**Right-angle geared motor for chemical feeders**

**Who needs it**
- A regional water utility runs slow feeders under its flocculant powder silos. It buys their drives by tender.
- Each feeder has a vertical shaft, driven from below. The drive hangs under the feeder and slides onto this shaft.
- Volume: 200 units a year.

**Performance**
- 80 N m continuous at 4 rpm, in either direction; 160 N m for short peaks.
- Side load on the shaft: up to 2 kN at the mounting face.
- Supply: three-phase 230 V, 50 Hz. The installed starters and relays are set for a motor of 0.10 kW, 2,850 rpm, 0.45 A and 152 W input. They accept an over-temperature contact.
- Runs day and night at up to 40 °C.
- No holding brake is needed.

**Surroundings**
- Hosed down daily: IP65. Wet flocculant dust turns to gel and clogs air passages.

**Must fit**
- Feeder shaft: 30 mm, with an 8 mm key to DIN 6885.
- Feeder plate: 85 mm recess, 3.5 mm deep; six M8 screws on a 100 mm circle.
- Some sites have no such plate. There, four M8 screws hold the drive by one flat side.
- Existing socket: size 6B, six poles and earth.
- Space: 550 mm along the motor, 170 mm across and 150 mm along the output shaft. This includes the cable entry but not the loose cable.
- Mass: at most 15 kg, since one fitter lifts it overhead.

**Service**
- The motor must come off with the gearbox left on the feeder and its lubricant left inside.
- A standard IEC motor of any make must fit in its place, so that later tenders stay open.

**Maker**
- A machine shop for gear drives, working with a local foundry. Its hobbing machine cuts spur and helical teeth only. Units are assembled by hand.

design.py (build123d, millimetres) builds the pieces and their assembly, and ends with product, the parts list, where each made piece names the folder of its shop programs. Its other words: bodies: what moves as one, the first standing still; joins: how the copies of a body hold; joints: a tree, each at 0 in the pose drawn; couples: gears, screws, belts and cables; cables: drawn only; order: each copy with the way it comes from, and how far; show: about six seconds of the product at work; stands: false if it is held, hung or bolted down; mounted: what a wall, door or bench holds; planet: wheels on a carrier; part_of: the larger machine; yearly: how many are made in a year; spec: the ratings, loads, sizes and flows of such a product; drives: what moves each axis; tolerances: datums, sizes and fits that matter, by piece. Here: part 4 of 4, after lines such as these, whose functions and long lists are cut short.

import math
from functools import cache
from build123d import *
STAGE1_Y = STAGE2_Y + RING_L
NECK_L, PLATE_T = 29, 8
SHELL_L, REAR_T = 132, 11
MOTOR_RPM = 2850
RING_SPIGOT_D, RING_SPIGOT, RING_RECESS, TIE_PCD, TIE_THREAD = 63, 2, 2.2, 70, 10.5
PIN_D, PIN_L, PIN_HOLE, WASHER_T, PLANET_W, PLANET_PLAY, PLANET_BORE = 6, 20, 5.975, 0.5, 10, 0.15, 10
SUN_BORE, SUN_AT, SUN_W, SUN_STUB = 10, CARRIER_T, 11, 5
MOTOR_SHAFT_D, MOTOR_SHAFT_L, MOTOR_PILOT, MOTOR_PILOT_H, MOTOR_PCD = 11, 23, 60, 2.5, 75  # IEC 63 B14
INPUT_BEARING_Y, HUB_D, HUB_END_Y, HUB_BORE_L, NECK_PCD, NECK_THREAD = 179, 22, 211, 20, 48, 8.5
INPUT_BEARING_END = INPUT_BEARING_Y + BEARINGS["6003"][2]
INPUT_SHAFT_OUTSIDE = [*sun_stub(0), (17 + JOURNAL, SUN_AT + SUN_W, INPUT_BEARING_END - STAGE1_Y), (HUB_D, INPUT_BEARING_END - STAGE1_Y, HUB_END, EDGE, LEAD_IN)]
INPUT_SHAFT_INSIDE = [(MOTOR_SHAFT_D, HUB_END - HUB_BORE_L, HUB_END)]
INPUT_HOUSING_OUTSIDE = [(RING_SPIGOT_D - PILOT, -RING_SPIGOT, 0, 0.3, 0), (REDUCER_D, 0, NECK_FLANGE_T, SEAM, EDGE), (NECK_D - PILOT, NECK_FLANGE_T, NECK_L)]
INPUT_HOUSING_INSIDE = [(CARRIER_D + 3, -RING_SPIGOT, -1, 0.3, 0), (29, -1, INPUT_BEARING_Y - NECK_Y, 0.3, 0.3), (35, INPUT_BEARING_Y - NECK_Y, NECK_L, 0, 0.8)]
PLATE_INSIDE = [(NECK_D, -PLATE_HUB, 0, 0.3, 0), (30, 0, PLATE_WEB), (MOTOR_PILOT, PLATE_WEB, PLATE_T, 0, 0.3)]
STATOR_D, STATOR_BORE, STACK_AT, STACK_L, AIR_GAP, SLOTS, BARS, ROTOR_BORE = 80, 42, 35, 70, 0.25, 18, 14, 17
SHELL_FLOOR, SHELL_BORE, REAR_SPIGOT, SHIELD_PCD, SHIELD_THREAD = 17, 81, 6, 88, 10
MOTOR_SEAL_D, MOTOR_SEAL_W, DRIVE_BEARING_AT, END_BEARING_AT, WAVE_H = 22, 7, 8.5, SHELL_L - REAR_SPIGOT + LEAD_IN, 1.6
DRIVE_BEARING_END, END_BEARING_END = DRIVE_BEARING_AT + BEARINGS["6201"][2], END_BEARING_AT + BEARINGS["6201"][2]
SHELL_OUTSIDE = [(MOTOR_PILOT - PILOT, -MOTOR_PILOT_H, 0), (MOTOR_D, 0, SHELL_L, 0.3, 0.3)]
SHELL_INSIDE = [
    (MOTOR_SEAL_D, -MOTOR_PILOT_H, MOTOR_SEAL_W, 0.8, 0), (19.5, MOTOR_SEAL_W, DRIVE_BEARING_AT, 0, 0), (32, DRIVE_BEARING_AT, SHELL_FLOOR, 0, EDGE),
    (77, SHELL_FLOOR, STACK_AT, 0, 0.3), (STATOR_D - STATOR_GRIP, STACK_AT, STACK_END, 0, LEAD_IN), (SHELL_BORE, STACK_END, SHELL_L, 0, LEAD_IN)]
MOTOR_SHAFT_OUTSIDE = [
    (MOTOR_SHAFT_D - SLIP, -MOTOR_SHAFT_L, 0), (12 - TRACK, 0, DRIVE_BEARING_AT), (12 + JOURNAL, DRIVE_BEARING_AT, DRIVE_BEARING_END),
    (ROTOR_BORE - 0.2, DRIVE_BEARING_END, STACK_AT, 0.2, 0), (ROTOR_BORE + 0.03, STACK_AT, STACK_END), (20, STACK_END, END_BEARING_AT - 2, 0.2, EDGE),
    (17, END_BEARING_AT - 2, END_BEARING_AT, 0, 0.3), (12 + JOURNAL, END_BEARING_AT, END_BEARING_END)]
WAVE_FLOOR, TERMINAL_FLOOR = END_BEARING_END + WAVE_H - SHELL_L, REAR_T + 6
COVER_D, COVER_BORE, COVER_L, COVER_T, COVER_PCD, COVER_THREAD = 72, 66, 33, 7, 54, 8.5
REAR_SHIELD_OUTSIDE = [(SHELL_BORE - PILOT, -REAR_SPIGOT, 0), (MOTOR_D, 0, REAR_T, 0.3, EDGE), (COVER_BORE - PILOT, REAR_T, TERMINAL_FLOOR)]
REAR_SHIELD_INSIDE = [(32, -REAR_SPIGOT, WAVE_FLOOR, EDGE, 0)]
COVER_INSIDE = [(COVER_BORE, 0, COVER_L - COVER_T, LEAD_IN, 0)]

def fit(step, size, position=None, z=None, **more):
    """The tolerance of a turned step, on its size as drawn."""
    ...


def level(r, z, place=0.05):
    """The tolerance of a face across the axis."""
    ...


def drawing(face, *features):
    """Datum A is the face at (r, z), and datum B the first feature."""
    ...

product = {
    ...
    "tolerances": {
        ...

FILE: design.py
        "Input shaft": drawing(
            (HUB_D / 2 - 1.5, INPUT_BEARING_END - STAGE1_Y), fit(INPUT_SHAFT_OUTSIDE[2], "js6", z=INPUT_BEARING_Y + 5 - STAGE1_Y),
            *[fit(step, "js7", 0.03) for step in INPUT_SHAFT_OUTSIDE[:2]], fit(INPUT_SHAFT_INSIDE[0], "H7", 0.03), level(PIN_D / 2 + 1, SUN_STUB)),
        "Input housing": drawing(
            (TIE_PCD / 2, 0), fit(INPUT_HOUSING_OUTSIDE[0], "js7"), fit(INPUT_HOUSING_INSIDE[2], "H7", 0.03), fit(INPUT_HOUSING_OUTSIDE[2], "js7", 0.03),
            level(INPUT_HOUSING_INSIDE[2][0] / 2 - 1.5, INPUT_HOUSING_INSIDE[2][1])),
        "Motor plate": drawing((MOTOR_PCD / 2, PLATE_T), fit(PLATE_INSIDE[2], "H7"), fit(PLATE_INSIDE[0], "H7", 0.03)),
        "Motor shell": drawing(
            (MOTOR_PCD / 2, 0), fit(SHELL_INSIDE[4], "JS7"), fit(SHELL_INSIDE[2], "H7", 0.04), fit(SHELL_INSIDE[5], "H7", 0.04), fit(SHELL_INSIDE[0], "H8", 0.08),
            fit(SHELL_OUTSIDE[0], "js7", 0.04), level(SHIELD_PCD / 2, SHELL_L, 0.1), level(SHELL_INSIDE[2][0] / 2 - 2, DRIVE_BEARING_AT, 0.1)),
        "Rear shield": drawing(
            (SHIELD_PCD / 2, 0), fit(REAR_SHIELD_OUTSIDE[0], "js6", z=-1), fit(REAR_SHIELD_INSIDE[0], "H7", 0.03), fit(REAR_SHIELD_OUTSIDE[2], "js7", z=REAR_T + 1),
            level(REAR_SHIELD_INSIDE[0][0] / 2 - 2, WAVE_FLOOR)),
        "Terminal cover": drawing((COVER_D / 2 - 1, 0), fit(COVER_INSIDE[0], "H8")),
        "Motor shaft": drawing(
            (ROTOR_BORE / 2 - 1.5, DRIVE_BEARING_END), fit(MOTOR_SHAFT_OUTSIDE[2], "js5"), fit(MOTOR_SHAFT_OUTSIDE[7], "js5", 0.02), fit(MOTOR_SHAFT_OUTSIDE[4], "js6", 0.02),
            fit(MOTOR_SHAFT_OUTSIDE[0], "js6", 0.03), fit(MOTOR_SHAFT_OUTSIDE[1], "js9", 0.05, ra=0.4), level(ROTOR_BORE / 2 - 1.5, END_BEARING_AT, 0.1))},
    "stands": False,
    "mounted": ["Output flange-1"],
    "part_of": "process machine",
    "spec": {"grams": 13500, "volts": 230, "watts": 152, "ip": 65, "rpm": MOTOR_RPM, "loads": [{"joint": "output", "newton_metres": 80}], "mates": [["Output flange-1", "PCD 100"]]},
}
